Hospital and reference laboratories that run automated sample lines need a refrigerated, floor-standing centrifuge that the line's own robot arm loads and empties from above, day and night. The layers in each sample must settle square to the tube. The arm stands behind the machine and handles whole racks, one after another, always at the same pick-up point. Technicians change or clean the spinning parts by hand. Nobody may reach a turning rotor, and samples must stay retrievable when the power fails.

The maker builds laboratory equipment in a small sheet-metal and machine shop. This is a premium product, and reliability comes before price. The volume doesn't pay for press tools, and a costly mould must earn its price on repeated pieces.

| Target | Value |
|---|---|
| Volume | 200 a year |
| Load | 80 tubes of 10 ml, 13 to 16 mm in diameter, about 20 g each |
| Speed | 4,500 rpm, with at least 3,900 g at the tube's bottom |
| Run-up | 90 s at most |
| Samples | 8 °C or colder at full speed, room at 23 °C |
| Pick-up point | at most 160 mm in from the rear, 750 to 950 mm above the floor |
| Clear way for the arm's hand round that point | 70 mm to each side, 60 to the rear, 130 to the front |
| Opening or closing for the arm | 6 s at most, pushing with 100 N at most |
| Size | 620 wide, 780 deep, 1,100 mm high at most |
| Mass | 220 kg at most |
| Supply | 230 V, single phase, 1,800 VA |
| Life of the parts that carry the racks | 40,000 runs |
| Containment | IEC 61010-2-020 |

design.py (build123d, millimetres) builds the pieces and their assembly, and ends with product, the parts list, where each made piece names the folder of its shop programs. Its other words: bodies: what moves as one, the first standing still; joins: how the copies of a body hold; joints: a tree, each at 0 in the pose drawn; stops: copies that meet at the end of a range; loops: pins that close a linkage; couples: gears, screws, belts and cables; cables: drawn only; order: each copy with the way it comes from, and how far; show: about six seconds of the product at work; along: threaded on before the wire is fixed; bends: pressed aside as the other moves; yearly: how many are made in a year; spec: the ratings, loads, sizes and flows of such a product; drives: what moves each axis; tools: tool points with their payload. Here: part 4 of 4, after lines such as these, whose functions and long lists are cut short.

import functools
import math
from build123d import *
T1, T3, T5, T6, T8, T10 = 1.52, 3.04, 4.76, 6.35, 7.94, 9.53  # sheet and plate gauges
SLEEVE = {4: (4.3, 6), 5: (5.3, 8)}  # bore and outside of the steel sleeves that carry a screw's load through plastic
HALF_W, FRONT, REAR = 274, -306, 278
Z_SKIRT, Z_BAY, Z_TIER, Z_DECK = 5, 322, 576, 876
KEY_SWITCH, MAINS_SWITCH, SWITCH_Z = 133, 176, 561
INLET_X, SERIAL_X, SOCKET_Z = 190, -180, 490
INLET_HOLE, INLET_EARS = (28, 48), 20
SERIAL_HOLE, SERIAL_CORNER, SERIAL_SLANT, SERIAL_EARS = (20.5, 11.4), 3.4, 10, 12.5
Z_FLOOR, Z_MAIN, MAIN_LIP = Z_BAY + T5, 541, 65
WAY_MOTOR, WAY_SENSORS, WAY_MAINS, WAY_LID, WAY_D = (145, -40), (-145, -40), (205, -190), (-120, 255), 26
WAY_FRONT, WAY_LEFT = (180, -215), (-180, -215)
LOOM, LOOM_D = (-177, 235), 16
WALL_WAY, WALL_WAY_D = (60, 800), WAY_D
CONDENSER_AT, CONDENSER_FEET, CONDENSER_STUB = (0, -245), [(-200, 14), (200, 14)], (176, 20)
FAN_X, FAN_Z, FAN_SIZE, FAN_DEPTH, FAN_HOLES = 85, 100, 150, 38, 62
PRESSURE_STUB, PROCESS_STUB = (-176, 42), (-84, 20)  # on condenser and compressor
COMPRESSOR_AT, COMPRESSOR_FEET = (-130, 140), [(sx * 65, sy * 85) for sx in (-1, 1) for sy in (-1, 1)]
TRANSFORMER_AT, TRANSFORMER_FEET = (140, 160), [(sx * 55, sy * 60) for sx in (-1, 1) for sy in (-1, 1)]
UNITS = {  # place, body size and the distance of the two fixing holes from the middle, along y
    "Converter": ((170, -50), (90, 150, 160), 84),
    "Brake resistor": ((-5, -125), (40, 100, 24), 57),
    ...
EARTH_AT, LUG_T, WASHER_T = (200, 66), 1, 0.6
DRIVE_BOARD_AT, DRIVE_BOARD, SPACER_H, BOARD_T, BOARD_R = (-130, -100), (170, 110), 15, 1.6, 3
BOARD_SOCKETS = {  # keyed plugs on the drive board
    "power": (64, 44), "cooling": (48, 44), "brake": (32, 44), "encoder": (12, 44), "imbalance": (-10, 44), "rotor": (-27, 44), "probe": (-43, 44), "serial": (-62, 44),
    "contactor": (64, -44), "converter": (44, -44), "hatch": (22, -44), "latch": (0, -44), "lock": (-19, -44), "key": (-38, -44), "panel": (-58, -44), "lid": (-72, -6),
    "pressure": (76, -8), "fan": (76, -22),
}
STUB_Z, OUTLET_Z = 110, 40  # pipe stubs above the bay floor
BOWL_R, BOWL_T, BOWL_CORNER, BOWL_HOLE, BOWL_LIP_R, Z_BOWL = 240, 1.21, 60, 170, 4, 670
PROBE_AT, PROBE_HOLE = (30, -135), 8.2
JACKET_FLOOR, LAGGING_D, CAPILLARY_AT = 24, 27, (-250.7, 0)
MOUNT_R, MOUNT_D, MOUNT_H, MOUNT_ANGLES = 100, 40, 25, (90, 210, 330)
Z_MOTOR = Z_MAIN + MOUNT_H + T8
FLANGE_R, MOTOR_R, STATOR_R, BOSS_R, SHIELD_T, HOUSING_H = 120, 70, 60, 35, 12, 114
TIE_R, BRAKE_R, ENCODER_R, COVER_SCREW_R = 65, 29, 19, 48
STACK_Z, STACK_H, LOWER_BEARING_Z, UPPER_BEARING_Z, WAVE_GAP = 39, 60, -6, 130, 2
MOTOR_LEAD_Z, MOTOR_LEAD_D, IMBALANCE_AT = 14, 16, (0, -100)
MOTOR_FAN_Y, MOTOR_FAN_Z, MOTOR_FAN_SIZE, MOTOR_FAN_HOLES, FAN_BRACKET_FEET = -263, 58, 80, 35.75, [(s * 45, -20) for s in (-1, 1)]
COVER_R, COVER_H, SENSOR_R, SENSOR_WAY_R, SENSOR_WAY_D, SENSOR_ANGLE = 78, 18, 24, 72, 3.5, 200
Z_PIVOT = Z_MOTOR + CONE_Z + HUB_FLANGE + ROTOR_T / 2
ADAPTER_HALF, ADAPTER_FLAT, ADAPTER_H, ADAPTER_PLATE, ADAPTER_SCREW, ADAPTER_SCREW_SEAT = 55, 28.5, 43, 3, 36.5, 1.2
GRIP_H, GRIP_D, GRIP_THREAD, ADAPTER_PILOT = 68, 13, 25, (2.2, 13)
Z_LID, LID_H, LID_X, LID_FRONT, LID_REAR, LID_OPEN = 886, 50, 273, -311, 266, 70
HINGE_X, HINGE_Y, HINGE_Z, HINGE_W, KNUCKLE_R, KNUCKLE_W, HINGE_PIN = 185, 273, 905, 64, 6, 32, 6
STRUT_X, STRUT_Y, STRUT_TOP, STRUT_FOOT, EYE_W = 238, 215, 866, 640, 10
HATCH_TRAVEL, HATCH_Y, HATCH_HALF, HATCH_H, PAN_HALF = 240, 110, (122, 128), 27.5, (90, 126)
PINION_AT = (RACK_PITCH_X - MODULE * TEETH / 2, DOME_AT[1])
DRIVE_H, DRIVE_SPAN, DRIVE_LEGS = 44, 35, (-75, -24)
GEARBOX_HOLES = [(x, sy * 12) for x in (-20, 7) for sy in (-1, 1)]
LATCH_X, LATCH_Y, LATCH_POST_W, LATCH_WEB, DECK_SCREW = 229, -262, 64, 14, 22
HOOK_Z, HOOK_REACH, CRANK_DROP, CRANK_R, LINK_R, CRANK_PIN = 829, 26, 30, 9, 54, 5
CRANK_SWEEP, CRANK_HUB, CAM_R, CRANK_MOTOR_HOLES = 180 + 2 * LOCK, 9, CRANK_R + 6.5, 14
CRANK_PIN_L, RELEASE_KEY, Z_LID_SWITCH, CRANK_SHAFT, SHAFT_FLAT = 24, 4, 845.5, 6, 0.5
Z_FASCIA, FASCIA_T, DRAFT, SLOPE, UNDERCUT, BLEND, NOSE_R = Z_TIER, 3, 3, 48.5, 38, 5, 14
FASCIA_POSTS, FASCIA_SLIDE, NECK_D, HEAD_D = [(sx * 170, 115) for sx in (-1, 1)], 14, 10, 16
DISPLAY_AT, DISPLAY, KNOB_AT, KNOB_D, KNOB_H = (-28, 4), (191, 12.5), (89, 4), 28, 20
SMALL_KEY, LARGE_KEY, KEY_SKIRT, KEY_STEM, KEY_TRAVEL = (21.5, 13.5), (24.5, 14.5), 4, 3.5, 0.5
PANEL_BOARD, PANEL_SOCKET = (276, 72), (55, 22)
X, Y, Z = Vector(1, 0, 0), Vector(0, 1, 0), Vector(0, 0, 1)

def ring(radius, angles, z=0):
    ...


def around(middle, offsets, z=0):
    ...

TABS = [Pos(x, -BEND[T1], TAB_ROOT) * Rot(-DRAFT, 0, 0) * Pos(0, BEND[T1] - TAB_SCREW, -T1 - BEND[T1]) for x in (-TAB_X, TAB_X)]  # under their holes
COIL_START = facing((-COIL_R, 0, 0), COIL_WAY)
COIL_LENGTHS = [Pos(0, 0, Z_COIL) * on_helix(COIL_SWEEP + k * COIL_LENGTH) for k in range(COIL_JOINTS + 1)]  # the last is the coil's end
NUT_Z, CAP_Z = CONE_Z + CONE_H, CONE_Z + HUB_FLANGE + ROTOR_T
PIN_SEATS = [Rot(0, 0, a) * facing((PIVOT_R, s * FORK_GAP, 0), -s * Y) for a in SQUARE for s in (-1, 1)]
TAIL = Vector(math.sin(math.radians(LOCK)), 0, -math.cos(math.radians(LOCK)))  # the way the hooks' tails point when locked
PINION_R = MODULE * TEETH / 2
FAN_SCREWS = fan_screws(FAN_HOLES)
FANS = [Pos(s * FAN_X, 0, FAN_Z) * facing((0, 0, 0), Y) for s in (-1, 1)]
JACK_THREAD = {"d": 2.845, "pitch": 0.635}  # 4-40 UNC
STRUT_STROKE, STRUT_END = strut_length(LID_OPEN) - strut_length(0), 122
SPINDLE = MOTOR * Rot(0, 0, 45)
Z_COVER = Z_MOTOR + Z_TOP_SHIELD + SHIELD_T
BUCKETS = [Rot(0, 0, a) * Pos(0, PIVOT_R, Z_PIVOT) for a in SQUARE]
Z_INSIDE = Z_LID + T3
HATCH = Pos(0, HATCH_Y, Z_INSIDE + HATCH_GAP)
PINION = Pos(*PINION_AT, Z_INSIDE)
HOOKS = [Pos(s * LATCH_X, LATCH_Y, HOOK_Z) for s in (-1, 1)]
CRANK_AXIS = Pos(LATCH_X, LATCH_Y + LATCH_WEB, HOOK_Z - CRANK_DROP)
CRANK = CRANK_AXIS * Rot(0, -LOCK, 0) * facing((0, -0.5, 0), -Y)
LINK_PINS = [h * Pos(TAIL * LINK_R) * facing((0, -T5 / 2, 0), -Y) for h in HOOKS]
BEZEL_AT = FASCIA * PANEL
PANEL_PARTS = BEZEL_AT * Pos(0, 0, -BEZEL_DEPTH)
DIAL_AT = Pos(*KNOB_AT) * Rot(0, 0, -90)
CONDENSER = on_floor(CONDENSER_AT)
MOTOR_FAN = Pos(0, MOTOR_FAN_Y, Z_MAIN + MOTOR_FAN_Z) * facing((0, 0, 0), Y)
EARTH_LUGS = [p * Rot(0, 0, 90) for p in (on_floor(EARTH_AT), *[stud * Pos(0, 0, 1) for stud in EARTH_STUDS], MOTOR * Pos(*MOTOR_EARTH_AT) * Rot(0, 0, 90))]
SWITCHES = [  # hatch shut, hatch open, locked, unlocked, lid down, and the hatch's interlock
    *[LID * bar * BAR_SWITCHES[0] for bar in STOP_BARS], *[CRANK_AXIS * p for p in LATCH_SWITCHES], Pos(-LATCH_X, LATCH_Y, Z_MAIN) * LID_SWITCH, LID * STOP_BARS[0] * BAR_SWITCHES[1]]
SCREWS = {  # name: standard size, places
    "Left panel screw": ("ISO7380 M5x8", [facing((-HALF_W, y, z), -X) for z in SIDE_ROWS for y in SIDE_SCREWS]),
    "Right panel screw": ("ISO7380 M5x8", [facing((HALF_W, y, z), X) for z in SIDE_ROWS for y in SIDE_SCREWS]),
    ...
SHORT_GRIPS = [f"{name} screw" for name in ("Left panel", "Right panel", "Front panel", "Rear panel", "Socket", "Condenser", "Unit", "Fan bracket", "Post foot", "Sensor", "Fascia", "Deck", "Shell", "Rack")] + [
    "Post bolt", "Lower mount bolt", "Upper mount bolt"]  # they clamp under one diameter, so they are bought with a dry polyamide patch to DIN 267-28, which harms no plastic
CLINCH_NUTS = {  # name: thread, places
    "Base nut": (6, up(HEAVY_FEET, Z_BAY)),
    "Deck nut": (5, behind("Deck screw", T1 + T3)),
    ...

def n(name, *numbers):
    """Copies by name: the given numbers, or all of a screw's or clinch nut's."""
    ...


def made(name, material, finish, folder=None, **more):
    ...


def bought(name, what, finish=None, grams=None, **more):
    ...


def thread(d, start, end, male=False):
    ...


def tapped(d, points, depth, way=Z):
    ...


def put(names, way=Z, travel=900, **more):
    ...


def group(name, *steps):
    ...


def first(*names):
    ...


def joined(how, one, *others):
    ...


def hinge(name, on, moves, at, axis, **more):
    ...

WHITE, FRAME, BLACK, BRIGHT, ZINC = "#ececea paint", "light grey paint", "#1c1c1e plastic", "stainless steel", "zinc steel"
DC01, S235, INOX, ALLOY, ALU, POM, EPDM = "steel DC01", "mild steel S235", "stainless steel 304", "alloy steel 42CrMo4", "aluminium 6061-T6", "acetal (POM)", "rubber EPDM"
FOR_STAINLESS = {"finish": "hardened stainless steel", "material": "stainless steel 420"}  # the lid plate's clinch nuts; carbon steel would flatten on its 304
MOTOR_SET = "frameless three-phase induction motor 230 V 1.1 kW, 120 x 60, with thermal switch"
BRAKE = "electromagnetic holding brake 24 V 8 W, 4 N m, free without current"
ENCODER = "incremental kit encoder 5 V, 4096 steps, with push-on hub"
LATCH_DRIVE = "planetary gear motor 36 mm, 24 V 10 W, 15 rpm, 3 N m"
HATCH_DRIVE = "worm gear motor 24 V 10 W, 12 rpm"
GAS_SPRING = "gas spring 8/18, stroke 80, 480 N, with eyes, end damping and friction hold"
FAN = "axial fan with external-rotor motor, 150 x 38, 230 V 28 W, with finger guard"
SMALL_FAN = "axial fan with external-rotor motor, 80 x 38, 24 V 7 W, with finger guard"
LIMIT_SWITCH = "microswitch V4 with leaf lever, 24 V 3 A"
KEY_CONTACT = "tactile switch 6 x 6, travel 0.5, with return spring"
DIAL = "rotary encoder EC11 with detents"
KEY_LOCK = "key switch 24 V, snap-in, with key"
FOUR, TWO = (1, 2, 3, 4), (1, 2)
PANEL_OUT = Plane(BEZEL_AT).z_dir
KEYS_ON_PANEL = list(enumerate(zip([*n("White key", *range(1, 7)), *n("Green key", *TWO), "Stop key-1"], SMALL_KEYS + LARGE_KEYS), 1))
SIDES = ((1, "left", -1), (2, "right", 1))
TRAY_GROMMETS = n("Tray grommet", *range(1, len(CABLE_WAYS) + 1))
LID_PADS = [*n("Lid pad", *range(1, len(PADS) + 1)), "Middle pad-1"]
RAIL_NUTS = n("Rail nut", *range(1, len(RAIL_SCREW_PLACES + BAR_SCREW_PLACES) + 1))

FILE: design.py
LEVERS = ["Switch lever-1", "Free switch lever-1", "Switch lever-2", "Free switch lever-2", "Switch lever-3", "Switch lever-4"]


def hinge_post_nuts(k):
    return n("Hinge foot nut", 2 * k - 1, 2 * k) + n("Rear panel nut", k, 2 * k + 1, 2 * k + 2)


def switches(*numbers):
    return [name for k in numbers for name in (f"Microswitch-{k}", LEVERS[k - 1])]


def pressed_in(name, *numbers):
    """Steps that press clinch nuts home, each from its own side."""
    places, ways = CLINCH_NUTS[name][1], {}
    for k in numbers or range(1, len(places) + 1):
        ways.setdefault(tuple(round(v, 4) + 0.0 for v in Plane(places[k - 1]).z_dir), []).append(f"{name}-{k}")
    return [put(nuts, way, 6) for way, nuts in ways.items()]


pieces = {}
for entry in [
    *[made(name, S235, FRAME) for name in ("Plinth top", "Leg", "Cross rail", "Side rail", "End plate", "Base tray", "Bay post", "Guard ring", "Guard lug")],
    *[made(name, S235, ZINC) for name in ("Main tray", "Latch post", "Left hinge post", "Right hinge post", "Motor flange", "Link", "Drive bracket", "Strut bracket", "Crank", "Release cheek", "Fan bracket", "Rail cap")],
    made("Hook", "structural steel S355", ZINC),
    *[made(name, DC01, WHITE) for name in ("Plinth side", "Plinth front", "Bay side", "Grille", "Lower rear panel", "Upper rear panel", "Hood", "Front wall", "Lid shell", "Raised cover")],
    *[made(name, INOX, BRIGHT) for name in ("Bowl", "Lid plate", "Hatch plate", "Catch")],
    *[made(name, ALU, "aluminium") for name in ("Motor housing", "Lower shield", "Upper shield")],
    *[made(name, "aluminium 6063-T6", "aluminium") for name in ("Fixed leaf", "Lid leaf", "Handle bar")],
    *[made(name, "copper", "copper") for name in ("Coil", "Coil length", "Suction line", "Discharge line")],
    *[made(name, POM, BLACK) for name in ("Motor cover", "Handle bracket", "Hatch rail", "Rack", "Stop bar")],
    made("Wiper frame", "ABS", "#f1eee6 plastic"),
    *[made(name, "foam", "#d8c98e plastic") for name in ("Jacket", "Lid pad", "Middle pad")],
    *[made(name, "foam", "#e4e3df rubber") for name in ("Front seal", "Side seal")],  # soft closed-cell EPDM, like the rim gasket
    *[made(name, EPDM, "#e4e3df rubber") for name in ("Opening trim", "Wiper")],
    made("Hatch pan", INOX, WHITE),
    made("Fascia", "ABS", WHITE),
    made("Fascia post", "ABS", "white plastic"),
    made("Bezel", "ABS", BLACK),
    made("Foil", "PET", "clear"),
    made("Port sleeve", ALU, "#18181b anodised"),
    made("Port window", "PC", "clear"),
    made("White key", "resin", "white plastic", "small_key"),
    made("Green key", "resin", "#1f8a5c plastic", "large_key"),
    made("Stop key", "resin", "#d8283c plastic", "large_key"),
    made("Knob", "resin", BLACK),
    made("Key tag", "acrylic", "#ff6a38 plastic"),
    made("Panel board", "FR4", "green plastic"),
    made("Drive board", "FR4", "green plastic"),
    made("Rim gasket", "foam", "#c4c6c4 rubber"),
    made("Bellows", EPDM, "black rubber"),
    made("Motor shaft", ALLOY, "steel", threads=[thread(12, (0, 0, NUT_Z), (0, 0, NUT_Z + 14), True)]),
    made("Rotor cross", ALLOY, "#a9aca6 nickel"),
    made("Pivot pin", ALLOY, "nickel"),
    made("Rotor hub", "stainless steel 303", BRIGHT),
    made("Clamp nut", "stainless steel 303", BRIGHT, threads=[thread(12, (0, 0, 0), (0, 0, 18))]),
    made("Hub cap", ALU, "#12868c anodised"),
    made("Bucket", "aluminium 7075-T6", "#18181b anodised"),
    made("Adapter body", "PP", "#f1eee6 plastic", threads=[thread(8, (0, 0, ADAPTER_H), (0, 0, ADAPTER_H - GRIP_THREAD))]),
    made("Adapter plate", "PP", "#eadfc4 plastic"),
    made("Grip post", POM, "#f1e9d6 plastic", threads=[thread(8, (0, 0, -3), (0, 0, -20), True)]),
    made("Hook pivot", "stainless steel 303", BRIGHT),
    made("Pinion", "brass C360", "brass"),
    *[bought(name, f"{size} with thread lock patch" if name in SHORT_GRIPS else size, BRIGHT) for name, (size, _) in SCREWS.items()],
    *[bought(name, f"CLINCH M{d}", **(FOR_STAINLESS if name in ("Lid nut", "Handle nut") else {})) for name, (d, _) in CLINCH_NUTS.items()],
    *[bought(name, "ISO7040 M8") for name in ("Plinth nut", "Guard nut")],
    bought("Foot nut", "ISO4035 M12"),
    bought("Knob nut", "ISO4032 M3"),
    bought("Probe nut", "ISO4035 M8"),
    *[bought(name, "ISO7040 M6") for name in ("Pivot nut", "Rail nut")],
    bought("Strut nut", "ISO4032 M6"),
    bought("Hook clip", "DIN6799 6"),
    bought("Port circlip", "circlip DIN 472 25 x 1.2", BRIGHT, material="stainless spring steel 301", flexible=True),
    bought("Crank pin", f"ISO2338 {CRANK_PIN}x{CRANK_PIN_L}"),
    bought("Hub dowel", "ISO2338 5x14"),
    bought("Hinge pin", "ISO2338 6x60"),
    *[bought(f"{end} bearing {which} ring", f"BEARING {size}") for end, size in (("Lower", 6204), ("Upper", 6205)) for which in ("inner", "outer")],
    bought("Levelling foot", "levelling foot M12 x 50, pad 50", "blackened steel", 130, threads=[thread(12, (0, 0, 17), (0, 0, 62), True)]),
    bought("Link screw", "shoulder screw 5 x 4, M4", "steel", 3, threads=[thread(4, (0, 0, 0), (0, 0, -4.5), True)]),
    bought("Strut screw", "shoulder screw 8 x 10, M6", "steel", 11, threads=[thread(6, (0, 0, 0), (0, 0, -11), True)]),
    bought("Board spacer", "hex spacer M3 x 15, male-female", "brass", 3, threads=[thread(3, (0, 0, 0), (0, 0, -6), True), *tapped(3, [(0, 0, SPACER_H)], 7, -Z)]),
    bought("Buffer", "rubber buffer 12 x 10 with M4 insert", "black rubber", 3, threads=tapped(4, [(0, 0, 0)], 6)),
    *[bought(f"{where} grommet", f"rubber grommet for a hole of {d} in a wall of {wall}", "black rubber", 2, material=EPDM) for where, d, wall in (("Tray", WAY_D, 5), ("Wall", WALL_WAY_D, 1.5), ("Deck", LOOM_D, 1.5), ("Lid", LOOM_D, 3), ("Motor", MOTOR_LEAD_D, 12))],
    bought("Strut grommet", "oval rubber grommet for a slot of 36 x 54", "#f1eee6 rubber", 4, material=EPDM),
    bought("Bellows clamp", "band clamp 160 x 7", "blackened steel", 22, material=INOX),
    bought("Rubber mount", "anti-vibration mount 40 x 25, M8 both ends", "black rubber", 75, threads=tapped(8, [(0, 0, 0)], 10) + tapped(8, [(0, 0, MOUNT_H)], 10, -Z)),
    bought("Wave spring", "wave spring 52 x 44, 180 N", "spring steel", flexible=True),
    bought("Shaft key", "parallel key DIN 6885 A 5 x 5 x 20", "steel", 4),
    bought("Stator", MOTOR_SET, "copper", 4600),
    bought("Cage rotor", MOTOR_SET, "steel", 1500),
    bought("Brake magnet", BRAKE, "blackened steel", 420, threads=tapped(3, ring(ENCODER_R, (0, 180), -22), 7)),
    bought("Brake armature", BRAKE, "steel", 90),
    bought("Encoder case", ENCODER, BLACK, 30),
    bought("Encoder disc", ENCODER, "grey plastic", 8, material="PC"),
    bought("Imbalance sensor", "acceleration sensor 5 V, potted", "#b02020 plastic", 20),
    bought("Rotor sensor", "Hall sensor 5 V, potted, with lug and sealing lip", BLACK, 6, material="PA6"),
    bought("Magnet ring", "coded magnet ring 54 x 36 x 5", "blackened steel", 30),
    bought("Temperature probe", "NTC probe 10 k, M8, with angled head and sealing face", BLACK, 12, threads=[thread(8, (0, 0, 0), (0, 0, -12), True)]),
    bought("Latch motor", LATCH_DRIVE, "steel", 380, threads=tapped(3, [(0, s * CRANK_MOTOR_HOLES, 0) for s in (-1, 1)], 6, -Z)),
    bought("Latch motor shaft", LATCH_DRIVE, "steel", 5),
    bought("Hatch motor", HATCH_DRIVE, "steel", 380, threads=tapped(3, GEARBOX_HOLES, 7)),
    bought("Hatch motor shaft", HATCH_DRIVE, "steel", 20),
    bought("Microswitch", LIMIT_SWITCH, BLACK, 2),
    *[bought(name, LIMIT_SWITCH, BRIGHT, material="stainless spring steel 301", flexible=True) for name in ("Switch lever", "Free switch lever")],  # as it sits pressed, and as it stands free
    bought("Gas spring tube", GAS_SPRING, "black paint", 110),
    bought("Gas spring rod", GAS_SPRING, "chrome", 80),
    bought("Condenser", "finned condenser 420 x 200 x 50 with fan shroud and copper stubs", "#2c2c2e paint", 3600, material="copper", threads=tapped(4, [(p * Pos(*q)).position for p in FANS for q in FAN_SCREWS], 8, -Y)),
    bought("Fan frame", FAN, "black paint", 600),
    bought("Fan wheel", FAN, BLACK, 200),
    bought("Motor fan frame", SMALL_FAN, BLACK, 120),
    bought("Motor fan wheel", SMALL_FAN, BLACK, 50),
    bought("Pressure switch", "high-pressure switch, opens at 28 bar, 24 V 1 A, with copper tail", "brass", 35, material="copper"),
    bought("Service valve", "Schrader service valve 1/4 SAE with cap and copper tail", "brass", 25, material="copper"),
    bought("Lagging", "closed-cell pipe insulation 10 x 9, slit, self-sealing", "black rubber", 12, material="foam"),
    bought("Drier", "copper filter drier 19 x 80", "copper", 60, material="copper"),
    bought("Ferrule", "copper ferrule 6.2 x 0.7 x 10", "copper", 1, material="copper"),
    bought("Compressor", "hermetic compressor R452A, 230 V 600 W, with thermal cut-out, grommets and copper stubs", "black paint", 14000, material="copper"),
    bought("Transformer", "autotransformer with taps 110-240 V, output 230 V, 1800 VA, with thermal fuse", "dark grey paint", 14000),
    bought("Converter", "frequency converter 230 V 1.5 kW 7 A with power-factor correction, power limit, brake chopper, safe enable and run inputs and RS485", "dark grey plastic", 1700),
    bought("Brake resistor", "brake resistor 100 ohm 200 W with thermal switch", "aluminium", 300),
    bought("Power supply", "enclosed power supply 230 V to 24 V, 100 W", "aluminium", 600),
    bought("Contactor", "contactor 230 V 16 A, coil 24 V", "grey plastic", 250),
    bought("Cooling relay", "power relay 230 V 16 A, coil 24 V", "grey plastic", 150),
    bought("Terminal block", "covered terminal block 230 V 16 A", "grey plastic", 90),
    bought("Earth lug", "ring terminal M5", "brass", 2),
    bought("Toothed washer", "toothed lock washer M5", "zinc steel", 0.3),
    *[bought(name, f"spacer sleeve {SLEEVE[d][1]} x {SLEEVE[d][0]} x {length}, stainless", BRIGHT, material=INOX) for name, d, length in (("Motor cover sleeve", 4, COVER_H), ("Fascia sleeve", 5, FASCIA_T))],
    bought("Handle washer", "large washer ISO 7093 M6", "blackened steel", 3),
    bought("Earth stud", "weld stud M5 x 10", "steel", 2, threads=[thread(5, (0, 0, 1), (0, 0, 10), True)]),
    bought("Earth nut", "ISO4032 M5"),
    bought("Mains inlet", "IEC C20 inlet 230 V with mains filter and 10 A fuse", BLACK, 150, threads=tapped(3, [(s * INLET_EARS, 0, 0) for s in (-1, 1)], 5, -Z)),
    bought("Serial socket", "D-sub 9 socket with 4-40 inserts", "steel", 10, threads=[{"male": False, **JACK_THREAD, "from": [s * SERIAL_EARS, 0, 0], "to": [s * SERIAL_EARS, 0, -5]} for s in (-1, 1)]),
    bought("Jack post", "D-sub jack post 4-40", "nickel", 1, threads=[{"male": True, **JACK_THREAD, "from": [0, 0, 0], "to": [0, 0, -6.5]}]),
    bought("Mains switch", "two-pole rocker switch 230 V 16 A, snap-in", BLACK, 25, material="PA6"),
    bought("Key switch", KEY_LOCK, BLACK, 25, material="PA6"),
    bought("Key", KEY_LOCK, BLACK, 5),
    bought("Key ring", "split key ring 25", "nickel"),
    bought("Tag loop", "split ring 11", "nickel"),
    bought("Key contact", KEY_CONTACT, BLACK, 0.3),
    bought("Key stem", KEY_CONTACT, BLACK, material="PA6"),
    bought("Display", "one-line LCD module 5 V with green backlight and I2C", "#9cb83a plastic", 45),
    bought("Dial encoder", DIAL, "steel", 4),
    bought("Dial shaft", DIAL, "aluminium", 2),
]:
    pieces.update(entry)

bodies = {
    "frame": ["Base tray-1"],
    "spindle": ["Motor shaft-1", "Cage rotor-1", "Lower bearing inner ring-1", "Upper bearing inner ring-1", "Brake armature-1", "Encoder disc-1", "Shaft key-1", "Rotor hub-1", "Hub dowel-1", "Magnet ring-1", "Clamp nut-1", "Hub cap-1", "Rotor cross-1", *n("Pivot pin", *range(1, 9)), *n("Hub cap screw")],
    **{f"bucket {k}": [f"Bucket-{k}", f"Adapter body-{k}", f"Adapter plate-{k}", f"Grip post-{k}", *n("Adapter screw", *range(4 * k - 3, 4 * k + 1))] for k in FOUR},
    "lid": ["Lid plate-1", "Lid shell-1", "Raised cover-1", "Front seal-1", "Handle bar-1", "Drive bracket-1", "Hatch motor-1", "Lid grommet-1", "Wiper frame-1", "Wiper-1", "Opening trim-1", *LID_PADS, *n("Buffer", *FOUR), *RAIL_NUTS,
            "Earth stud-4", "Earth lug-5", "Toothed washer-5", "Earth nut-4", *switches(1, 2, 6),
            *[c for name in ("Lid leaf", "Strut bracket", "Strut screw", "Side seal", "Catch", "Handle bracket", "Handle washer", "Hatch rail", "Rail cap", "Stop bar") for c in n(name, *TWO)],
            *[c for name in ("Lid nut", "Handle nut", "Hinge leaf screw", "Shell screw", "Handle screw", "Rail screw", "Stop bar screw", "Wiper frame screw", "Buffer screw", "Hatch switch screw", "Drive bracket screw", "Gearbox screw", "Strut bracket screw") for c in n(name)]],
    "hatch": ["Hatch plate-1", "Hatch pan-1", "Port sleeve-1", "Port window-1", "Port circlip-1", "Rack-1", *n("Rack screw")],
    "motor fan": ["Motor fan wheel-1"],
    "pinion": ["Pinion-1", "Hatch motor shaft-1", "Pinion set screw-1"],
    "crank": ["Crank-1", "Crank pin-1", "Release cheek-1", "Latch motor shaft-1", "Crank set screw-1"],
    "link": ["Link-1"],
    "knob": ["Knob-1", "Dial shaft-1", "Knob nut-1", "Knob set screw-1"],
    **{f"key {k}": [cap, f"Key stem-{k}"] for k, (cap, _) in KEYS_ON_PANEL},
    **{f"{side} {body}": [f"{name}-{k}" for name in names] for k, side, _ in SIDES for body, names in (("hook", ("Hook", "Link screw")), ("strut rod", ("Gas spring rod",)), ("strut tube", ("Gas spring tube",)), ("fan", ("Fan wheel",)))},
}

joins = [
    *joined("weld", "Plinth top-1", n("Leg", *FOUR)),
    *joined("weld", "Base tray-1", n("Bay post", *FOUR)),
    *[[f"End plate-{k + 4 * tier}", f"{post}-{k}", "weld"] for k in FOUR for tier, post in enumerate(("Leg", "Bay post"))],
    *[[f"{rail}-{k}", f"Leg-{leg}", "weld"] for rail, ends in (("Cross rail", ((1, 3), (2, 4))), ("Side rail", ((1, 2), (3, 4)))) for k, legs in zip(TWO, ends) for leg in legs],
    *joined("weld", "Guard ring-1", n("Guard lug", *FOUR)),
    ["Front wall-1", "Hood-1", "weld"], ["Raised cover-1", "Lid shell-1", "weld"], ["Hatch pan-1", "Hatch plate-1", "weld"],  # TIG stitches
    ["Earth stud-1", "Grille-1", "weld"], ["Earth stud-2", "Lower rear panel-1", "weld"], ["Earth stud-3", "Front wall-1", "weld"],
    *joined("weld", "Lid plate-1", "Earth stud-4", n("Catch", *TWO)),
    *joined("solder", "Compressor-1", "Suction line-1", "Discharge line-1", "Service valve-1"),  # all pipe joints are silver brazed by torch
    *joined("solder", "Condenser-1", "Discharge line-1", "Drier-1", "Pressure switch-1"),
    *joined("solder", "Coil-1", "Suction line-1", "Ferrule-1"), *joined("solder", "Coil length-1", n("Ferrule", *TWO)), ["Coil length-2", "Ferrule-2", "solder"],
    ["Lagging-1", "Suction line-1", "glue"],
    *joined("solder", "Panel board-1", "Display-1", "Dial encoder-1", n("Key contact", *range(1, 10))),
    *joined("glue", "Bowl-1", "Coil-1", n("Coil length", *TWO), "Jacket-1", "Bellows-1", "Guard ring-1"),  # thermal mastic under the coil, sealant elsewhere
    ["Bowl-1", "Hood-1", "glue"],  # a butyl cord on the bowl's flange, which seals but never sets
    *joined("glue", "Fascia-1", "Bezel-1", n("Fascia post", *TWO)),
    *joined("glue", "Lid plate-1", "Front seal-1", n("Side seal", *TWO), "Opening trim-1", LID_PADS),
    ["Wiper-1", "Wiper frame-1", "glue"], ["Foil-1", "Bezel-1", "glue"],
    ["Port window-1", "Port sleeve-1", "glue"], ["Port circlip-1", "Port sleeve-1", "snap"],  # the window is bedded in silicone
    ["Rim gasket-1", "Hood-1", "glue"], ["Magnet ring-1", "Rotor hub-1", "glue"], ["Stator-1", "Motor housing-1", "glue"],
    *joined("snap", "Main tray-1", TRAY_GROMMETS), *joined("snap", "Hood-1", n("Strut grommet", *TWO)),
    *[[f"{where} grommet-1", wall, "snap"] for where, wall in (("Wall", "Front wall-1"), ("Deck", "Hood-1"), ("Lid", "Lid plate-1"), ("Motor", "Motor housing-1"))],
    *joined("press", "Base tray-1", n("Base nut")),
    *joined("press", "Front wall-1", n("Fascia nut")),
    *joined("press", "Lid plate-1", n("Lid nut"), n("Handle nut")),
    *[join for k, side, _ in SIDES for join in joined("press", f"Latch post-{k}", n("Deck nut", 2 * k - 1, 2 * k)) + joined("press", f"{side.title()} hinge post-1", hinge_post_nuts(k))],
    *joined("press", "Motor shaft-1", "Cage rotor-1", "Lower bearing inner ring-1", "Upper bearing inner ring-1", "Brake armature-1", "Encoder disc-1", "Shaft key-1"),  # the cage rotor is shrunk on hot
    *joined("press", "Rotor cross-1", "Rotor hub-1", n("Pivot pin", *range(1, 9))),
    ["Hub dowel-1", "Rotor hub-1", "press"], *joined("press", "Crank pin-1", "Crank-1", "Release cheek-1"),
    *[[f"Hinge pin-{k}", f"Fixed leaf-{k}", "press"] for k in TWO],
    *[[cap, f"Key stem-{k}", "glue"] for k, (cap, _) in KEYS_ON_PANEL],
    ["Bellows clamp-1", "Bellows-1", "clamp"],
    *joined("snap", "Grille-1", "Mains switch-1", "Key switch-1"),
    *[[f"Adapter body-{k}", f"Bucket-{k}", "rests"] for k in FOUR],
    ["Key ring-1", "Key-1", "linked"], ["Tag loop-1", "Key ring-1", "linked"], ["Key tag-1", "Tag loop-1", "linked"],
]

joints = [
    hinge("spindle", "frame", "spindle", (0, 0, Z_PIVOT), Z),
    *[hinge(f"bucket {k}", "spindle", f"bucket {k}", b.position, Plane(b).x_dir, range=[0, 90], holds_by="load", lifts_off=True) for k, b in zip(FOUR, BUCKETS)],  # their weight hangs them, the spin lifts them
    hinge("lid", "frame", "lid", (0, HINGE_Y, HINGE_Z), -X, range=[0, LID_OPEN], after={"latch": CRANK_SWEEP}, holds_by=["Gas spring tube-1", "Gas spring rod-1"]),
    {"name": "hatch", "type": "slide", "on": "lid", "moves": "hatch", "at": list(HATCH.position), "axis": list(-Y), "range": [0, HATCH_TRAVEL]},
    hinge("pinion", "lid", "pinion", PINION.position, Z),
    hinge("latch", "frame", "crank", CRANK_AXIS.position, Y, range=[0, CRANK_SWEEP]),
    *[hinge(f"{side} hook", "frame", f"{side} hook", HOOKS[k - 1].position, Y) for k, side, _ in SIDES],
    hinge("link", "right hook", "link", LINK_PINS[1].position, Y),
    *[hinge(f"{side} strut swing", "frame", f"{side} strut rod", (s * STRUT_X, STRUT_Y, STRUT_FOOT), X) for _, side, s in SIDES],
    *[{"name": f"{side} strut", "type": "slide", "on": f"{side} strut rod", "moves": f"{side} strut tube", "at": [s * STRUT_X, STRUT_Y, STRUT_TOP - STRUT_END], "axis": list(Z)} for _, side, s in SIDES],
    *[hinge(f"{side} fan", "frame", f"{side} fan", (CONDENSER * FANS[k - 1]).position, Y) for k, side, _ in SIDES],
    hinge("motor fan", "frame", "motor fan", MOTOR_FAN.position, Y),
    hinge("knob", "frame", "knob", (BEZEL_AT * Pos(*KNOB_AT)).position, PANEL_OUT),
    *[{"name": f"key {k}", "type": "slide", "on": "frame", "moves": f"key {k}", "at": list((BEZEL_AT * Pos(*at)).position), "axis": list(-PANEL_OUT), "range": [0, KEY_TRAVEL], "holds_by": [f"Key contact-{k}", f"Key stem-{k}"]} for k, (_, at) in KEYS_ON_PANEL],  # each switch's own spring returns its key
]

order = [
    first("Plinth top-1"),
    put(n("Leg", *FOUR), -Z),
    put(n("Cross rail", *TWO), -Z), put(n("Side rail", *TWO), -Z), put(n("End plate", *FOUR), -Z),
    group("feet", first(*n("Levelling foot", *FOUR)), put(n("Foot nut", *FOUR))),
    put("@feet", -Z),
    group("base", first("Base tray-1"), put(n("Bay post", *FOUR)), put(n("End plate", 5, 6, 7, 8)), *pressed_in("Base nut")),
    put("@base"), put(n("Plinth bolt")), put(n("Plinth nut", *FOUR), -Z, 40),
    group("condenser", first("Condenser-1"), put(["Drier-1", "Pressure switch-1"]), *[put([f"Fan frame-{k}", f"Fan wheel-{k}"], Y) for k in TWO], put(n("Fan screw"), Y)),
    put("@condenser"), put(n("Condenser screw")),
    put("Compressor-1"), put(n("Compressor bolt")), put("Service valve-1"),
    put("Transformer-1"), put(n("Transformer bolt")),

    put([f"{name}-1" for name in UNITS]), put(n("Unit screw")),
    put("Earth lug-1"), put("Toothed washer-1"), put("Earth screw-1"),
    put(n("Board spacer", *FOUR)), put("Drive board-1"), put(n("Drive board screw")),
    put(["Suction line-1", "Discharge line-1"]),
    group("main tray", first("Main tray-1"), put(TRAY_GROMMETS), put(n("Rubber mount", 1, 2, 3)), put(n("Lower mount bolt"), -Z)),
    put("@main tray"), put(n("Post bolt")),
    group("armature", first("Motor shaft-1"), put("Cage rotor-1", -Z), put(["Lower bearing inner ring-1", "Lower bearing outer ring-1"], -Z), put(["Upper bearing inner ring-1", "Upper bearing outer ring-1"])),
    group("motor", first("Motor housing-1"), put("Stator-1"), put("Motor grommet-1", X), put("Lower shield-1", -Z), put("Motor flange-1", -Z), put(n("Lower tie screw"), -Z),
          put("@armature"), put("Wave spring-1"), put("Upper shield-1"), put(n("Upper tie screw")),
          put(["Brake magnet-1", "Brake armature-1"], -Z), put(n("Brake screw"), -Z), put(["Encoder case-1", "Encoder disc-1"], -Z), put(n("Encoder screw"), -Z),
          put("Imbalance sensor-1"), put(n("Sensor screw")), put("Earth lug-6"), put("Toothed washer-6"), put("Earth screw-2")),
    put("@motor"), put(n("Upper mount bolt")),
    group("guard", first("Guard ring-1"), put(n("Guard lug", *FOUR), -Z)),
    put("@guard"), put(n("Guard bolt")), *[put(n("Guard nut", *which), path=[[0, 0, -12], [s * 100, 0, 0]]) for which, s in (((2, 3), -1), ((1, 4), 1))],
    group("crank", first("Crank-1"), put("Crank pin-1", -Y), put("Hook-2", -Y), put("Release cheek-1", -Y)),
    *[group(f"{side} hinge post", first(f"{side.title()} hinge post-1"), *pressed_in("Hinge foot nut", 2 * k - 1, 2 * k), *pressed_in("Rear panel nut", k, 2 * k + 1, 2 * k + 2),
            put([f"Gas spring tube-{k}", f"Gas spring rod-{k}"], -Y), put(f"Strut screw-{k + 2}", -s * X), put(f"Strut nut-{k}", s * X)) for k, side, s in SIDES],
    group("left latch", first("Latch post-1"), *pressed_in("Deck nut", 1, 2), put("Hook pivot-1", -Y), put("Pivot nut-1", Y),
          put(switches(5), -Y), put(n("Switch screw", 5, 6), -Y), put("Hook-1", -Y), put("Hook clip-1", -X, 14)),
    group("right latch", first("Latch post-2"), *pressed_in("Deck nut", 3, 4), put("Hook pivot-2", -Y), put("Pivot nut-2", Y), put(["Latch motor-1", "Latch motor shaft-1"], Y), put(n("Latch motor screw"), -Y),
          put("@crank", -Y), put("Crank set screw-1", -Plane(CRANK).x_dir), put("Hook clip-2", -X, 14), put(switches(3, 4), -Y), put(n("Switch screw", *FOUR), -Y)),
    *[put(f"@{side} {post}") for _, side, _ in SIDES for post in ("latch", "hinge post")],
    *[put(n("Post foot screw", 2 * k - 1, 2 * k), path=[[0, 0, 140], [s * 200, 0, 0]]) for k, _, s in SIDES],
    *[put(n("Post foot screw", 2 * k + 3, 2 * k + 4), path=[[0, 0, 150], [0, -20, 0], [s * 200, 0, 0]]) for k, _, s in SIDES],
    put("Link-1", -Y), put(n("Link screw", *TWO), -Y),
    group("coil", first("Coil-1"), *[put(f"{name}-{k}", path=[list(6 * Plane(place * COIL_START).z_dir), [0, 0, 20 + rise]]) for k, place in zip(TWO, COIL_LENGTHS) for name, rise in (("Ferrule", 0), ("Coil length", 60))]),
    group("chamber", first("Bowl-1"), put("@coil", -Z), put("Jacket-1", -Z), put("Temperature probe-1"), put("Probe nut-1", -Z)),
    put("@chamber"), {"put": ["Lagging-1"], "in_place": "wound"},
    put("Motor cover-1"), put(n("Motor cover sleeve", *FOUR)), put(n("Motor cover screw")), put("Rotor sensor-1"), put("Rotor sensor screw-1"), put("Bellows-1"), put("Bellows clamp-1"), put("Shaft key-1", Plane(SPINDLE).x_dir, 20),
    group("motor fan", first("Fan bracket-1"), put(["Motor fan frame-1", "Motor fan wheel-1"], Y), put(n("Motor fan screw"), Y)),
    put("@motor fan", -Y), put(n("Fan bracket screw")),
    group("panel board", first("Panel board-1"), put(["Display-1", *n("Key contact", *range(1, 10)), *n("Key stem", *range(1, 10))], PANEL_OUT), put(["Dial encoder-1", "Dial shaft-1"], PANEL_OUT),
          put([cap for _, (cap, _) in KEYS_ON_PANEL], PANEL_OUT)),
    group("knob", first("Knob-1"), put("Knob nut-1", -PANEL_OUT), put("Knob set screw-1", Plane(BEZEL_AT * DIAL_AT).x_dir)),
    group("panel", first("Bezel-1"), put("@panel board", -PANEL_OUT), put(n("Panel board screw"), -PANEL_OUT), put("Foil-1", PANEL_OUT), put("@knob", PANEL_OUT)),
    group("fascia", first("Fascia-1"), put(n("Fascia post", *TWO), Y), put("@panel", PANEL_OUT)),
    group("hood", first("Hood-1"), put("Front wall-1", -Y), put(["Deck grommet-1", *n("Strut grommet", *TWO)]), put("Wall grommet-1", -Y), *pressed_in("Fascia nut"),
          *[put(name, Y) for name in ("Earth stud-3", "Earth lug-4", "Toothed washer-4", "Earth nut-3")]),
    put("@hood"), put(n("Deck screw")), put("Rim gasket-1"),
    group("hinges", first(*n("Fixed leaf", *TWO)), put(n("Lid leaf", *TWO)), put("Hinge pin-1", -X, 70), put("Hinge pin-2", -X, 70)),
    put("@hinges"), put(n("Hinge foot screw")),
    group("hub", first("Rotor hub-1"), put("Hub dowel-1"), put("Magnet ring-1", -Z)),
    group("rotor", first("Rotor cross-1"), *[put(f"Pivot pin-{k + 1}", Plane(p).z_dir, 45) for k, p in enumerate(PIN_SEATS)], put("@hub", -Z)),
    put("@rotor"), put("Clamp nut-1"), put("Hub cap-1"), put(n("Hub cap screw")), put(n("Bucket", *FOUR)),
    group("adapters", first(*n("Adapter body", *FOUR)), put(n("Adapter plate", *FOUR)), put(n("Adapter screw")), put(n("Grip post", *FOUR))),
    put("@adapters"),
    group("hatch", first("Hatch plate-1"), put("Port sleeve-1"), put("Hatch pan-1"), put("Port window-1"), put("Port circlip-1"), put("Rack-1"), put(n("Rack screw"), -Z)),
    group("stop bars", first(*n("Stop bar", *TWO)), put(switches(1, 2, 6)), put(n("Hatch switch screw"))),
    group("hatch drive", first("Drive bracket-1"), put(["Hatch motor-1", "Hatch motor shaft-1"]), put(n("Gearbox screw"), -Z), put("Pinion-1", -Z), put("Pinion set screw-1", -X)),
    group("shell", first("Lid shell-1"), put("Raised cover-1")),
    group("handle", first("Handle bar-1"), put("Handle bracket-1", -X), put("Handle bracket-2", X)),
    group("lid", first("Lid plate-1"), put([*n("Catch", *TWO), "Earth stud-4"]), *pressed_in("Lid nut"), *pressed_in("Handle nut"), put("Wiper frame-1"), put(n("Wiper frame screw"), -Z), put("Wiper-1"),
          put("Opening trim-1", -Z), put("Front seal-1", -Z), put(n("Side seal", *TWO), -Z), put("@stop bars"), put(n("Stop bar screw"), -Z), put(n("Buffer", *FOUR)), put(n("Buffer screw"), -Z), put("Middle pad-1"),
          put(n("Hatch rail", *TWO)), put("@hatch"), put(n("Rail cap", *TWO)), put(n("Rail screw"), -Z), put(RAIL_NUTS), put("Lid grommet-1"), put("@hatch drive"), put(n("Drive bracket screw"), -Z),
          put(LID_PADS[:-1]), *[put(name) for name in ("Earth lug-5", "Toothed washer-5", "Earth nut-4")], put(n("Strut bracket", *TWO), -Z), put(n("Strut bracket screw"), -Z)),
    put("@lid"), put(n("Hinge leaf screw"), Y),  # with the latch unlocked
    put("@shell"), put(n("Shell screw"), Y), put("@handle", -Y), put(n("Handle washer", *TWO), -Y), put(n("Handle screw"), -Y),
    *[put(f"Strut screw-{k}", path=[[22 * s, 0, 0], [0, 100, 0]]) for k, _, s in SIDES],  # with the lid held open: the gas springs then stand at their free length, and a straight driver reaches them from the side
    group("grille", first("Grille-1"), *[put(name, Y) for name in ("Earth stud-1", "Earth lug-2", "Toothed washer-2", "Earth nut-1")], put("Mains switch-1", -Y), put(["Key switch-1", "Key-1"], -Y)),
    put("@grille", -Y), put("Plinth front-1", -Y), put(n("Front panel screw"), -Y),
    put("@fascia", path=[[FASCIA_SLIDE, 0, 0], [0, -200, 0]]), *[put(names, -Plane(TABS[0]).z_dir, 40) for names in (n("Fascia sleeve", *TWO), n("Fascia screw"))],
    {"put": ["Key ring-1"], "in_place": "opened"}, {"put": ["Key tag-1"], "from": list(-Z), "travel": 60}, {"put": ["Tag loop-1"], "in_place": "opened"},
    group("rear", first("Lower rear panel-1"), *[put(name, -Y) for name in ("Earth stud-2", "Earth lug-3", "Toothed washer-3", "Earth nut-2")], put(["Mains inlet-1", "Serial socket-1"], -Y), put(n("Socket screw") + n("Jack post", *TWO), Y)),
    put("@rear", Y), put(["Upper rear panel-1", "Plinth front-2"], Y), put(n("Rear panel screw"), Y),
    *[step for k, side, s in SIDES for step in (put([f"Plinth side-{k}", f"Bay side-{k}"], s * X), put(n(f"{side.title()} panel screw"), s * X))],
]


def lead(d, finish, start, *points, end=-Z):
    """A cable through points (x, y, z) or (x, y, z, way); points above the deck belong to the lid."""
    at = [Vector(p[:3]) for p in points]
    ways = [start, *[(b - a).normalized() + (c - b).normalized() for a, b, c in zip(at, at[1:], at[2:])], end]
    ways = [p[3] if len(p) > 3 else way for p, way in zip(points, ways)]
    return {"d": d, "finish": finish, "through": [["lid" if p.Z > Z_LID else "frame", list(p), list(Vector(way).normalized())] for p, way in zip(at, ways)]}


def top(unit, dx=0, dy=0):
    (x, y), (_, _, h), _ = UNITS[unit]
    return (x + dx, y + dy, Z_FLOOR + h)


def plug(name):
    return around(DRIVE_BOARD_AT, [BOARD_SOCKETS[name]], Z_FLOOR + SPACER_H + BOARD_T)[0]


def arch(d, finish, a, b, z):
    """From the top of one unit to the top of another."""
    return lead(d, finish, Z, a, ((a[0] + b[0]) / 2, (a[1] + b[1]) / 2, z, Vector(b[0] - a[0], b[1] - a[1], 0)), b)


def rises(way, dx, dy, up=True):
    """Two points that lead through a grommet in the main tray."""
    return [(way[0] + dx, way[1] + dy, Z_MAIN + dz, Z if up else -Z) for dz in (-10, 3)][:: 1 if up else -1]


MAINS, SIGNAL, LOW, EARTH = "black rubber", "grey plastic", "#b02020 plastic", "#9aba20 plastic"
TRANSFORMER_TOP = Z_FLOOR + 138
on_cover = lambda r, z: (*ring(r, [SENSOR_ANGLE])[0][:2], Z_COVER + z)
lug = lambda k, y, z: tuple((EARTH_LUGS[k] * Pos(0, y, z)).position)
Z_MOTOR_LEAD = Z_MOTOR + SHIELD_T + MOTOR_LEAD_Z
COIL_END = tuple((COIL_LENGTHS[-1] * COIL_START).position)
HATCH_MOTOR_PLUG = (PINION_AT[0] - 80, PINION_AT[1] + 16, Z_INSIDE + DRIVE_H + 17)

# Rails: 230 V, 8 A from the fused filter inlet through the two-pole mains switch and then the transformer, on its 230 V tap, to the terminal block
#   (the 110 to 120 V build takes another tap, and a fuse and switch of 20 A);
#   24 V, 4 A from the power supply to the drive board; 5 V, 0.5 A from that board's regulator to sensors and panel board.
# Load: the converter gives 1.1 kW at most, so its 5 N m end at 2100 rpm, and the compressor is held off during run-up: 1.6 kVA.
#   At 4500 rpm the rotor's windage takes 500 W; with compressor, fans and controls that is 1.55 kVA, of the transformer's 1.8.
# Earth: from the inlet to the rear stud, on to the terminal block, and from there by cores of their own to base, grille, hood, lid plate and motor flange,
#   and from the flange to the stator's iron; the side panels are bonded through bare seats under their screws.
# The lid's loom and its earth core lie in a loop behind the guard ring, which pays out through the deck as the lid opens; the earth core's is the longer.
# Spindle motor (4.5 A, 10 A peak) and brake resistor: converter, fed through the contactor. Compressor and condenser fans: cooling relay,
#   whose coil is fed through the pressure switch. Motor fan (0.3 A): 24 V, whenever the machine is on.
# Hatch motor (0.5 A peak) and latch motor (0.8 A): the board's two current-limited bridges; the limit keeps the hatch's pinch under 75 N.
# Holding brake, contactor, cooling relay: its three low-side outputs.
# Encoder, imbalance sensor, rotor sensor, temperature probe, hatch, lid, latch and key switches: the board's inputs, each on its own plug.
# Guard circuit: contactor coil and converter enable are fed through the lid switch, the latch's locked switch and the hatch's interlock switch in series.
#   A second processor watches rotor sensor and encoder. Only while the rotor stands does it pull in a force-guided relay, which feeds the two bridges
#   and holds the contactor in past the hatch's interlock. The converter's enable stays behind that switch, so the rotor indexes only with the hatch shut;
#   while it turns, neither hatch nor latch has power, and an open hatch drops the contactor.
# Stop circuit: the stop key, which both controllers read, sets a flip-flop that drops a second relay. That cuts hatch and latch motor and the converter's
#   run input, so the rotor is braked, and the second processor drops the contactor once it stands. Only a new command clears it; at rest the key unlocks the lid.
cables = [
    lead(7, MAINS, -Y, (INLET_X + 6, REAR - T1 - 54, SOCKET_Z), (235, 130, 492), (238, -60, 492), (222, -165, 495), *rises(WAY_MAINS, 4.5, -2), (205, -208, 588), (188, -258, 580), (MAINS_SWITCH + 10, FRONT + 24, SWITCH_Z), end=-Y),
    lead(7, MAINS, Z, (*TRANSFORMER_AT, TRANSFORMER_TOP), (170, 110, 505), (195, -60, 505), (200, -160, 502), *rises(WAY_MAINS, -4.5, -2), (192, -204, 596), (170, -255, 586), (MAINS_SWITCH - 10, FRONT + 24, SWITCH_Z), end=-Y),
    arch(8, MAINS, (TRANSFORMER_AT[0] - 25, TRANSFORMER_AT[1], TRANSFORMER_TOP), top("Terminal block", -4, 10), 495),
    arch(6, MAINS, top("Terminal block", -12, 22), top("Power supply", -12, -20), 455),
    arch(7, MAINS, top("Terminal block", 0, -22), top("Contactor", -10, 14), 430),
    arch(7, MAINS, top("Contactor", 10, -10), top("Converter", 0, -55), 520),
    arch(7, MAINS, top("Terminal block", 6, -2), top("Cooling relay", 8, -14), 430),
    arch(6, MAINS, top("Converter", -25, -68), top("Brake resistor", 0, -35), 505),
    lead(7, MAINS, Z, top("Cooling relay", -8, 16), (55, 90, 470), (10, 200, 465), (-50, 248, 430), (COMPRESSOR_AT[0] + 25, COMPRESSOR_AT[1] + 108, Z_FLOOR + 95), end=-X),
    *[lead(4, MAINS, Z, top("Cooling relay", 8 * s, -2), (60 + 20 * s, -80, 445), (s * FAN_X / 2 + 30, -160, 440), (s * FAN_X, CONDENSER_AT[1] + FAN_DEPTH, Z_FLOOR + FAN_Z), end=-Y) for s in (-1, 1)],
    lead(3, EARTH, Z, top("Terminal block", 14, 10), (50, 40, 385), (120, 62, 345), (EARTH_AT[0] - 16, EARTH_AT[1], Z_FLOOR + 3), end=X),
    lead(3, EARTH, Z, top("Terminal block", -12, -22), (-5, -90, 480), (30, -210, 530), (85, -292, 530.5), lug(1, 16, 3), end=X),
    lead(3, EARTH, Z, top("Terminal block", 15, 27), (42, 75, 445), (50, 200, 498), (80, 262, 505), lug(2, 16, 3), end=X),
    lead(3, EARTH, -X, (INLET_X - 14, REAR - T1 - 45, SOCKET_Z + 15), (130, 232, 512), (92, 252, 514), lug(2, 12, 5), end=Y),
    lead(3, EARTH, Z, top("Terminal block", 12, -22), (45, -70, 480), (150, -160, 505), *rises(WAY_MAINS, 0, 5.5), (200, -200, 640), (140, -268, 730), (88, -292, 800), lug(3, 16, 3), end=X),
    lead(3, EARTH, Z, top("Terminal block", 15, -8), (70, 12, 470), (135, -25, 510), *rises(WAY_MOTOR, 0, 7), (132, -10, 580), (104, 8, 583), lug(5, 16, 3), end=Y),
    lead(2.5, EARTH, -Y, lug(5, 16, 4), (94, 10, 590), (MOTOR_R + 8, 4, Z_MOTOR_LEAD, -X), (61, 4, Z_MOTOR_LEAD, -X), (56.5, 4, Z_MOTOR + STACK_Z), end=Z),
    lead(2.5, EARTH, Z, top("Terminal block", 4, 27), (-15, 70, 470), (-32, 190, 500), (-85, 244, 505), *rises(WAY_LID, 0, -6), (-100, 256, 598), (-22, 269, 700), (-150, 239, 812), (LOOM[0] - 4, LOOM[1], Z_DECK - 8, Z), (LOOM[0] - 4, LOOM[1], Z_INSIDE + 3, Z),
         (-192, 237, 905), lug(4, 16, 3), end=-X),
    lead(8, "#e06a10 plastic", Z, top("Converter", -25, 10), *rises(WAY_MOTOR, 0, -2), (140, -34, 585), (105, -6, 601), (MOTOR_R + 5, -1.3, Z_MOTOR_LEAD, -X), (54, -1.3, Z_MOTOR_LEAD), end=-X),
    lead(4, LOW, Z, plug("fan"), (-100, -85, 470), *rises(WAY_SENSORS, 4, 4), (-135, -75, 575), (-90, -200, 585), tuple((MOTOR_FAN * Pos(-MOTOR_FAN_SIZE / 2, 0, FAN_DEPTH - 6)).position), end=X),
    arch(4, LOW, tuple((CONDENSER * Pos(*PRESSURE_STUB, STUB_Z + 36)).position), plug("pressure"), 495),
    arch(4, LOW, top("Power supply", -18, -62), plug("power"), 450),
    arch(4, LOW, top("Cooling relay", -15, -16), plug("cooling"), 420),
    arch(4, LOW, top("Contactor", -14, -16), plug("contactor"), 420),
    arch(4, SIGNAL, top("Converter", -32, -45), plug("converter"), 510),
    lead(4, LOW, -Z, (-29, -5, Z_MOTOR - 34), (-45, -20, 470), plug("brake")),
    lead(4, SIGNAL, -Z, (0, -14, Z_MOTOR - 54), (-50, -40, 455), plug("encoder")),
    lead(3, SIGNAL, -X, (-14, IMBALANCE_AT[1], Z_MOTOR + 8), (-85, -90, 594), (-132, -52, 585), *rises(WAY_SENSORS, 4, -2, False), plug("imbalance")),
    lead(2.5, SIGNAL, Vector(*ring(1, [SENSOR_ANGLE])[0]), on_cover(SENSOR_R + 6, COVER_H + 4), on_cover(58, COVER_H + 4), (*on_cover(SENSOR_WAY_R, 9), -Z), (*on_cover(SENSOR_WAY_R, -20), -Z), (*on_cover(76, -58), -Z), on_cover(88, -70.5), on_cover(110, -76), (-138, -37, 600), *rises(WAY_SENSORS, -1, 4, False), plug("rotor")),
    lead(3, SIGNAL, -Z, (*PROBE_AT, Z_BOWL - 12), (*PROBE_AT, 640, -Z), (-10, -140, 615), (-120, -95, 605), *rises(WAY_SENSORS, -4, -3, False), plug("probe")),
    lead(4, SIGNAL, -Y, (SERIAL_X, REAR - T1 - 14, SOCKET_Z), (-200, 232, 500), (-218, 180, 512), (-218, 70, 515), (-212, -10, 510), (-196, -52, 440), plug("serial")),
    lead(4, LOW, Z, plug("latch"), (-100, -160, 470), (120, -190, 508), *rises(WAY_FRONT, -4.5, -2), (205, -195, 650), (245, -140, 760), (LATCH_X + 8, LATCH_Y + LATCH_WEB + T3 + 78, HOOK_Z - CRANK_DROP), end=-Y),
    lead(3.5, SIGNAL, Z, plug("lock"), (-115, -165, 478), (120, -196, 514), *rises(WAY_FRONT, -2, -7), (180, -235, 700), (182, -250, 776), tuple((SWITCHES[3] * Pos(0, 5, 3.5)).position), end=X),
    lead(3.5, SIGNAL, Z, plug("lock"), (-115, -170, 472), (120, -200, 510), *rises(WAY_FRONT, 2, -7.5), (215, -232, 660), (262, -236, 750), (267, -250, 802), tuple((SWITCHES[2] * Pos(0, 5, 3.5)).position), end=-X),
    lead(3.5, SIGNAL, Z, plug("lid"), (-195, -150, 450), *rises(WAY_LEFT, 0, 0), (-184, -232, 700), (-186, -250, 842), tuple((SWITCHES[4] * Pos(0, 5, 3.5)).position), end=-X),
    lead(3, SIGNAL, Z, plug("key"), (-130, -172, 480), (120, -180, 518), *rises(WAY_FRONT, 1, 7.5), (160, -235, 575), (136, -262, 563), (KEY_SWITCH, FRONT + 24, SWITCH_Z), end=-Y),
    lead(5, SIGNAL, Z, plug("panel"), (-140, -180, 470), (120, -184, 502), *rises(WAY_FRONT, -4, 4.5), (165, -232, 650), (120, -272, 720), (74, -282, 786), (WALL_WAY[0], FRONT, WALL_WAY[1], -Y), tuple((PANEL_PARTS * Pos(*PANEL_SOCKET, -BOARD_T)).position), end=PANEL_OUT),
    lead(6, SIGNAL, Z, plug("hatch"), (-80, -90, 455), (-42, 30, 485), (-40, 190, 492), (-85, 252, 497), *rises(WAY_LID, 0, 2), (-102, 264, 605), (-38, 271, 700), (-135, 251, 803), (LOOM[0] + 1.5, LOOM[1], Z_DECK - 8, Z), (LOOM[0] + 1.5, LOOM[1], Z_INSIDE + 3, Z),
         (-182, 205, 920), (-215, 110, 922), (HATCH_MOTOR_PLUG[0], 52, 932), HATCH_MOTOR_PLUG, end=-Y),
    *[lead(3.5, SIGNAL, Y, (HATCH_MOTOR_PLUG[0] + 15 + d, *HATCH_MOTOR_PLUG[1:]), (-203 + d, 55, 931), (-190 + d, 110, 928), (-176 + d, 195, 928), (-145, 246 - d, 927), (-85, 250 - d, 927), (SWITCHES[k].position.X - 28, 249 - d, 913), tuple((SWITCHES[k] * Pos(-10, 0, 3.5)).position), end=X) for k, d in ((5, 0), (0, 4))],
    lead(3.5, SIGNAL, -Y, (HATCH_MOTOR_PLUG[0] + 15, PINION_AT[1] - 16, HATCH_MOTOR_PLUG[2]), (-205, -52, 928), (-180, -215, 922), (-120, SWITCHES[1].position.Y, 922), (-20, SWITCHES[1].position.Y - 1, 912), tuple((SWITCHES[1] * Pos(10, 0, 3.5)).position), end=X),
    lead(2.5, "copper", Z, (CONDENSER_STUB[0], CONDENSER_AT[1] + CONDENSER_STUB[1], Z_FLOOR + OUTLET_Z + 80), (165, -195, 470), (0, -188, 455), (-200, -170, 460), (-243, -30, 480), (-247, 0, 535, Z), (*CAPILLARY_AT, 640, Z), (*CAPILLARY_AT, 845, Z), (-247, 3, 856), (-246, 18, COIL_END[2] + 1), COIL_END, end=Y),  # the capillary, a copper tube 2.5 x 1.2 that is brazed at both ends
]

product = {
    "name": "Refrigerated robotic centrifuge",
    "yearly": 200,
    "pieces": pieces,
    "bodies": bodies,
    "joins": joins,
    "joints": joints,
    "stops": [
        {"joint": "lid", "at": 0, "between": ["Lid plate-1", "Rim gasket-1"]},  # the edge seals carry it too
        {"joint": "lid", "at": LID_OPEN, "between": ["Lid leaf-1", "Fixed leaf-1"]},  # the gas springs' damped ends of stroke take the knock first
        {"joint": "hatch", "at": 0, "between": ["Hatch plate-1", "Buffer-1"]},
        {"joint": "hatch", "at": HATCH_TRAVEL, "between": ["Hatch plate-1", "Buffer-3"]},
    ],
    "loops": [
        {"between": ["right hook", "crank"], "type": "slot", "at": list((CRANK * Pos(CRANK_R, 0, 13)).position), "axis": list(Y), "along": list(TAIL)},
        {"between": ["link", "left hook"], "at": list(LINK_PINS[0].position), "axis": list(Y)},
        *[{"between": [f"{side} strut tube", "lid"], "at": [s * STRUT_X, STRUT_Y, STRUT_TOP], "axis": list(X)} for _, side, s in SIDES],
    ],
    "bends": [*map(list, zip(LEVERS, ("Hatch plate-1", "Hatch plate-1", "Crank-1", "Crank-1", "Catch-1", "Hatch plate-1"))), ["Wiper-1", "Hatch plate-1"], ["Wiper-1", "Port sleeve-1"]],
    "couples": [{"follows": "pinion", "drive": "hatch", "ratio": -math.degrees(1 / PINION_R), "between": ["Pinion-1", "Rack-1"]}],
    "drives": [
        {"joint": "spindle", "by": ["Stator-1", "Cage rotor-1"], "rated": 2.3, "peak": 5, "speed": 4500 * 6, "brake": True},  # the brake only holds a loading position; the converter slows the rotor
        {"joint": "hatch", "by": ["Hatch motor-1", "Hatch motor shaft-1"], "rated": 55, "peak": 70, "speed": 45},
        {"joint": "latch", "by": ["Latch motor-1", "Latch motor shaft-1"], "rated": 3, "peak": 4.5, "speed": 90},  # the seals ask 2.8
        *[{"joint": f"{side} fan", "by": [f"Fan frame-{k}", f"Fan wheel-{k}"], "rated": 0.04, "peak": 0.06, "speed": 2700 * 6} for k, side, _ in SIDES],
        {"joint": "motor fan", "by": ["Motor fan frame-1", "Motor fan wheel-1"], "rated": 0.008, "peak": 0.012, "speed": 5000 * 6},
    ],
    "tools": [{"on": f"Adapter body-{k}", "at": list((b * Pos(0, 0, -20)).position), "payload_kg": 0.4} for k, b in zip(FOUR, BUCKETS)],
    "cables": cables,
    "order": order,
    "show": [
        {"move": {"spindle": 90}, "seconds": 0.8},  # indexes with the hatch shut
        {"move": {"hatch": HATCH_TRAVEL}, "seconds": 1},
        {"move": {"hatch": 0}, "seconds": 0.8},
        {"move": {"spindle": 270, **{f"bucket {k}": 90 for k in FOUR}, "left fan": 360, "right fan": 360, "motor fan": 360}, "seconds": 0.8},
        {"move": {"spindle": 450, **{f"bucket {k}": 0 for k in FOUR}}, "seconds": 0.8},
        {"move": {"latch": CRANK_SWEEP}, "seconds": 0.5},
        {"move": {"lid": LID_OPEN}, "seconds": 1.3},
    ],
    "spec": {"size": [554, 697, 976], "grams": 195000, "volts": 230, "watts": 1800},
}
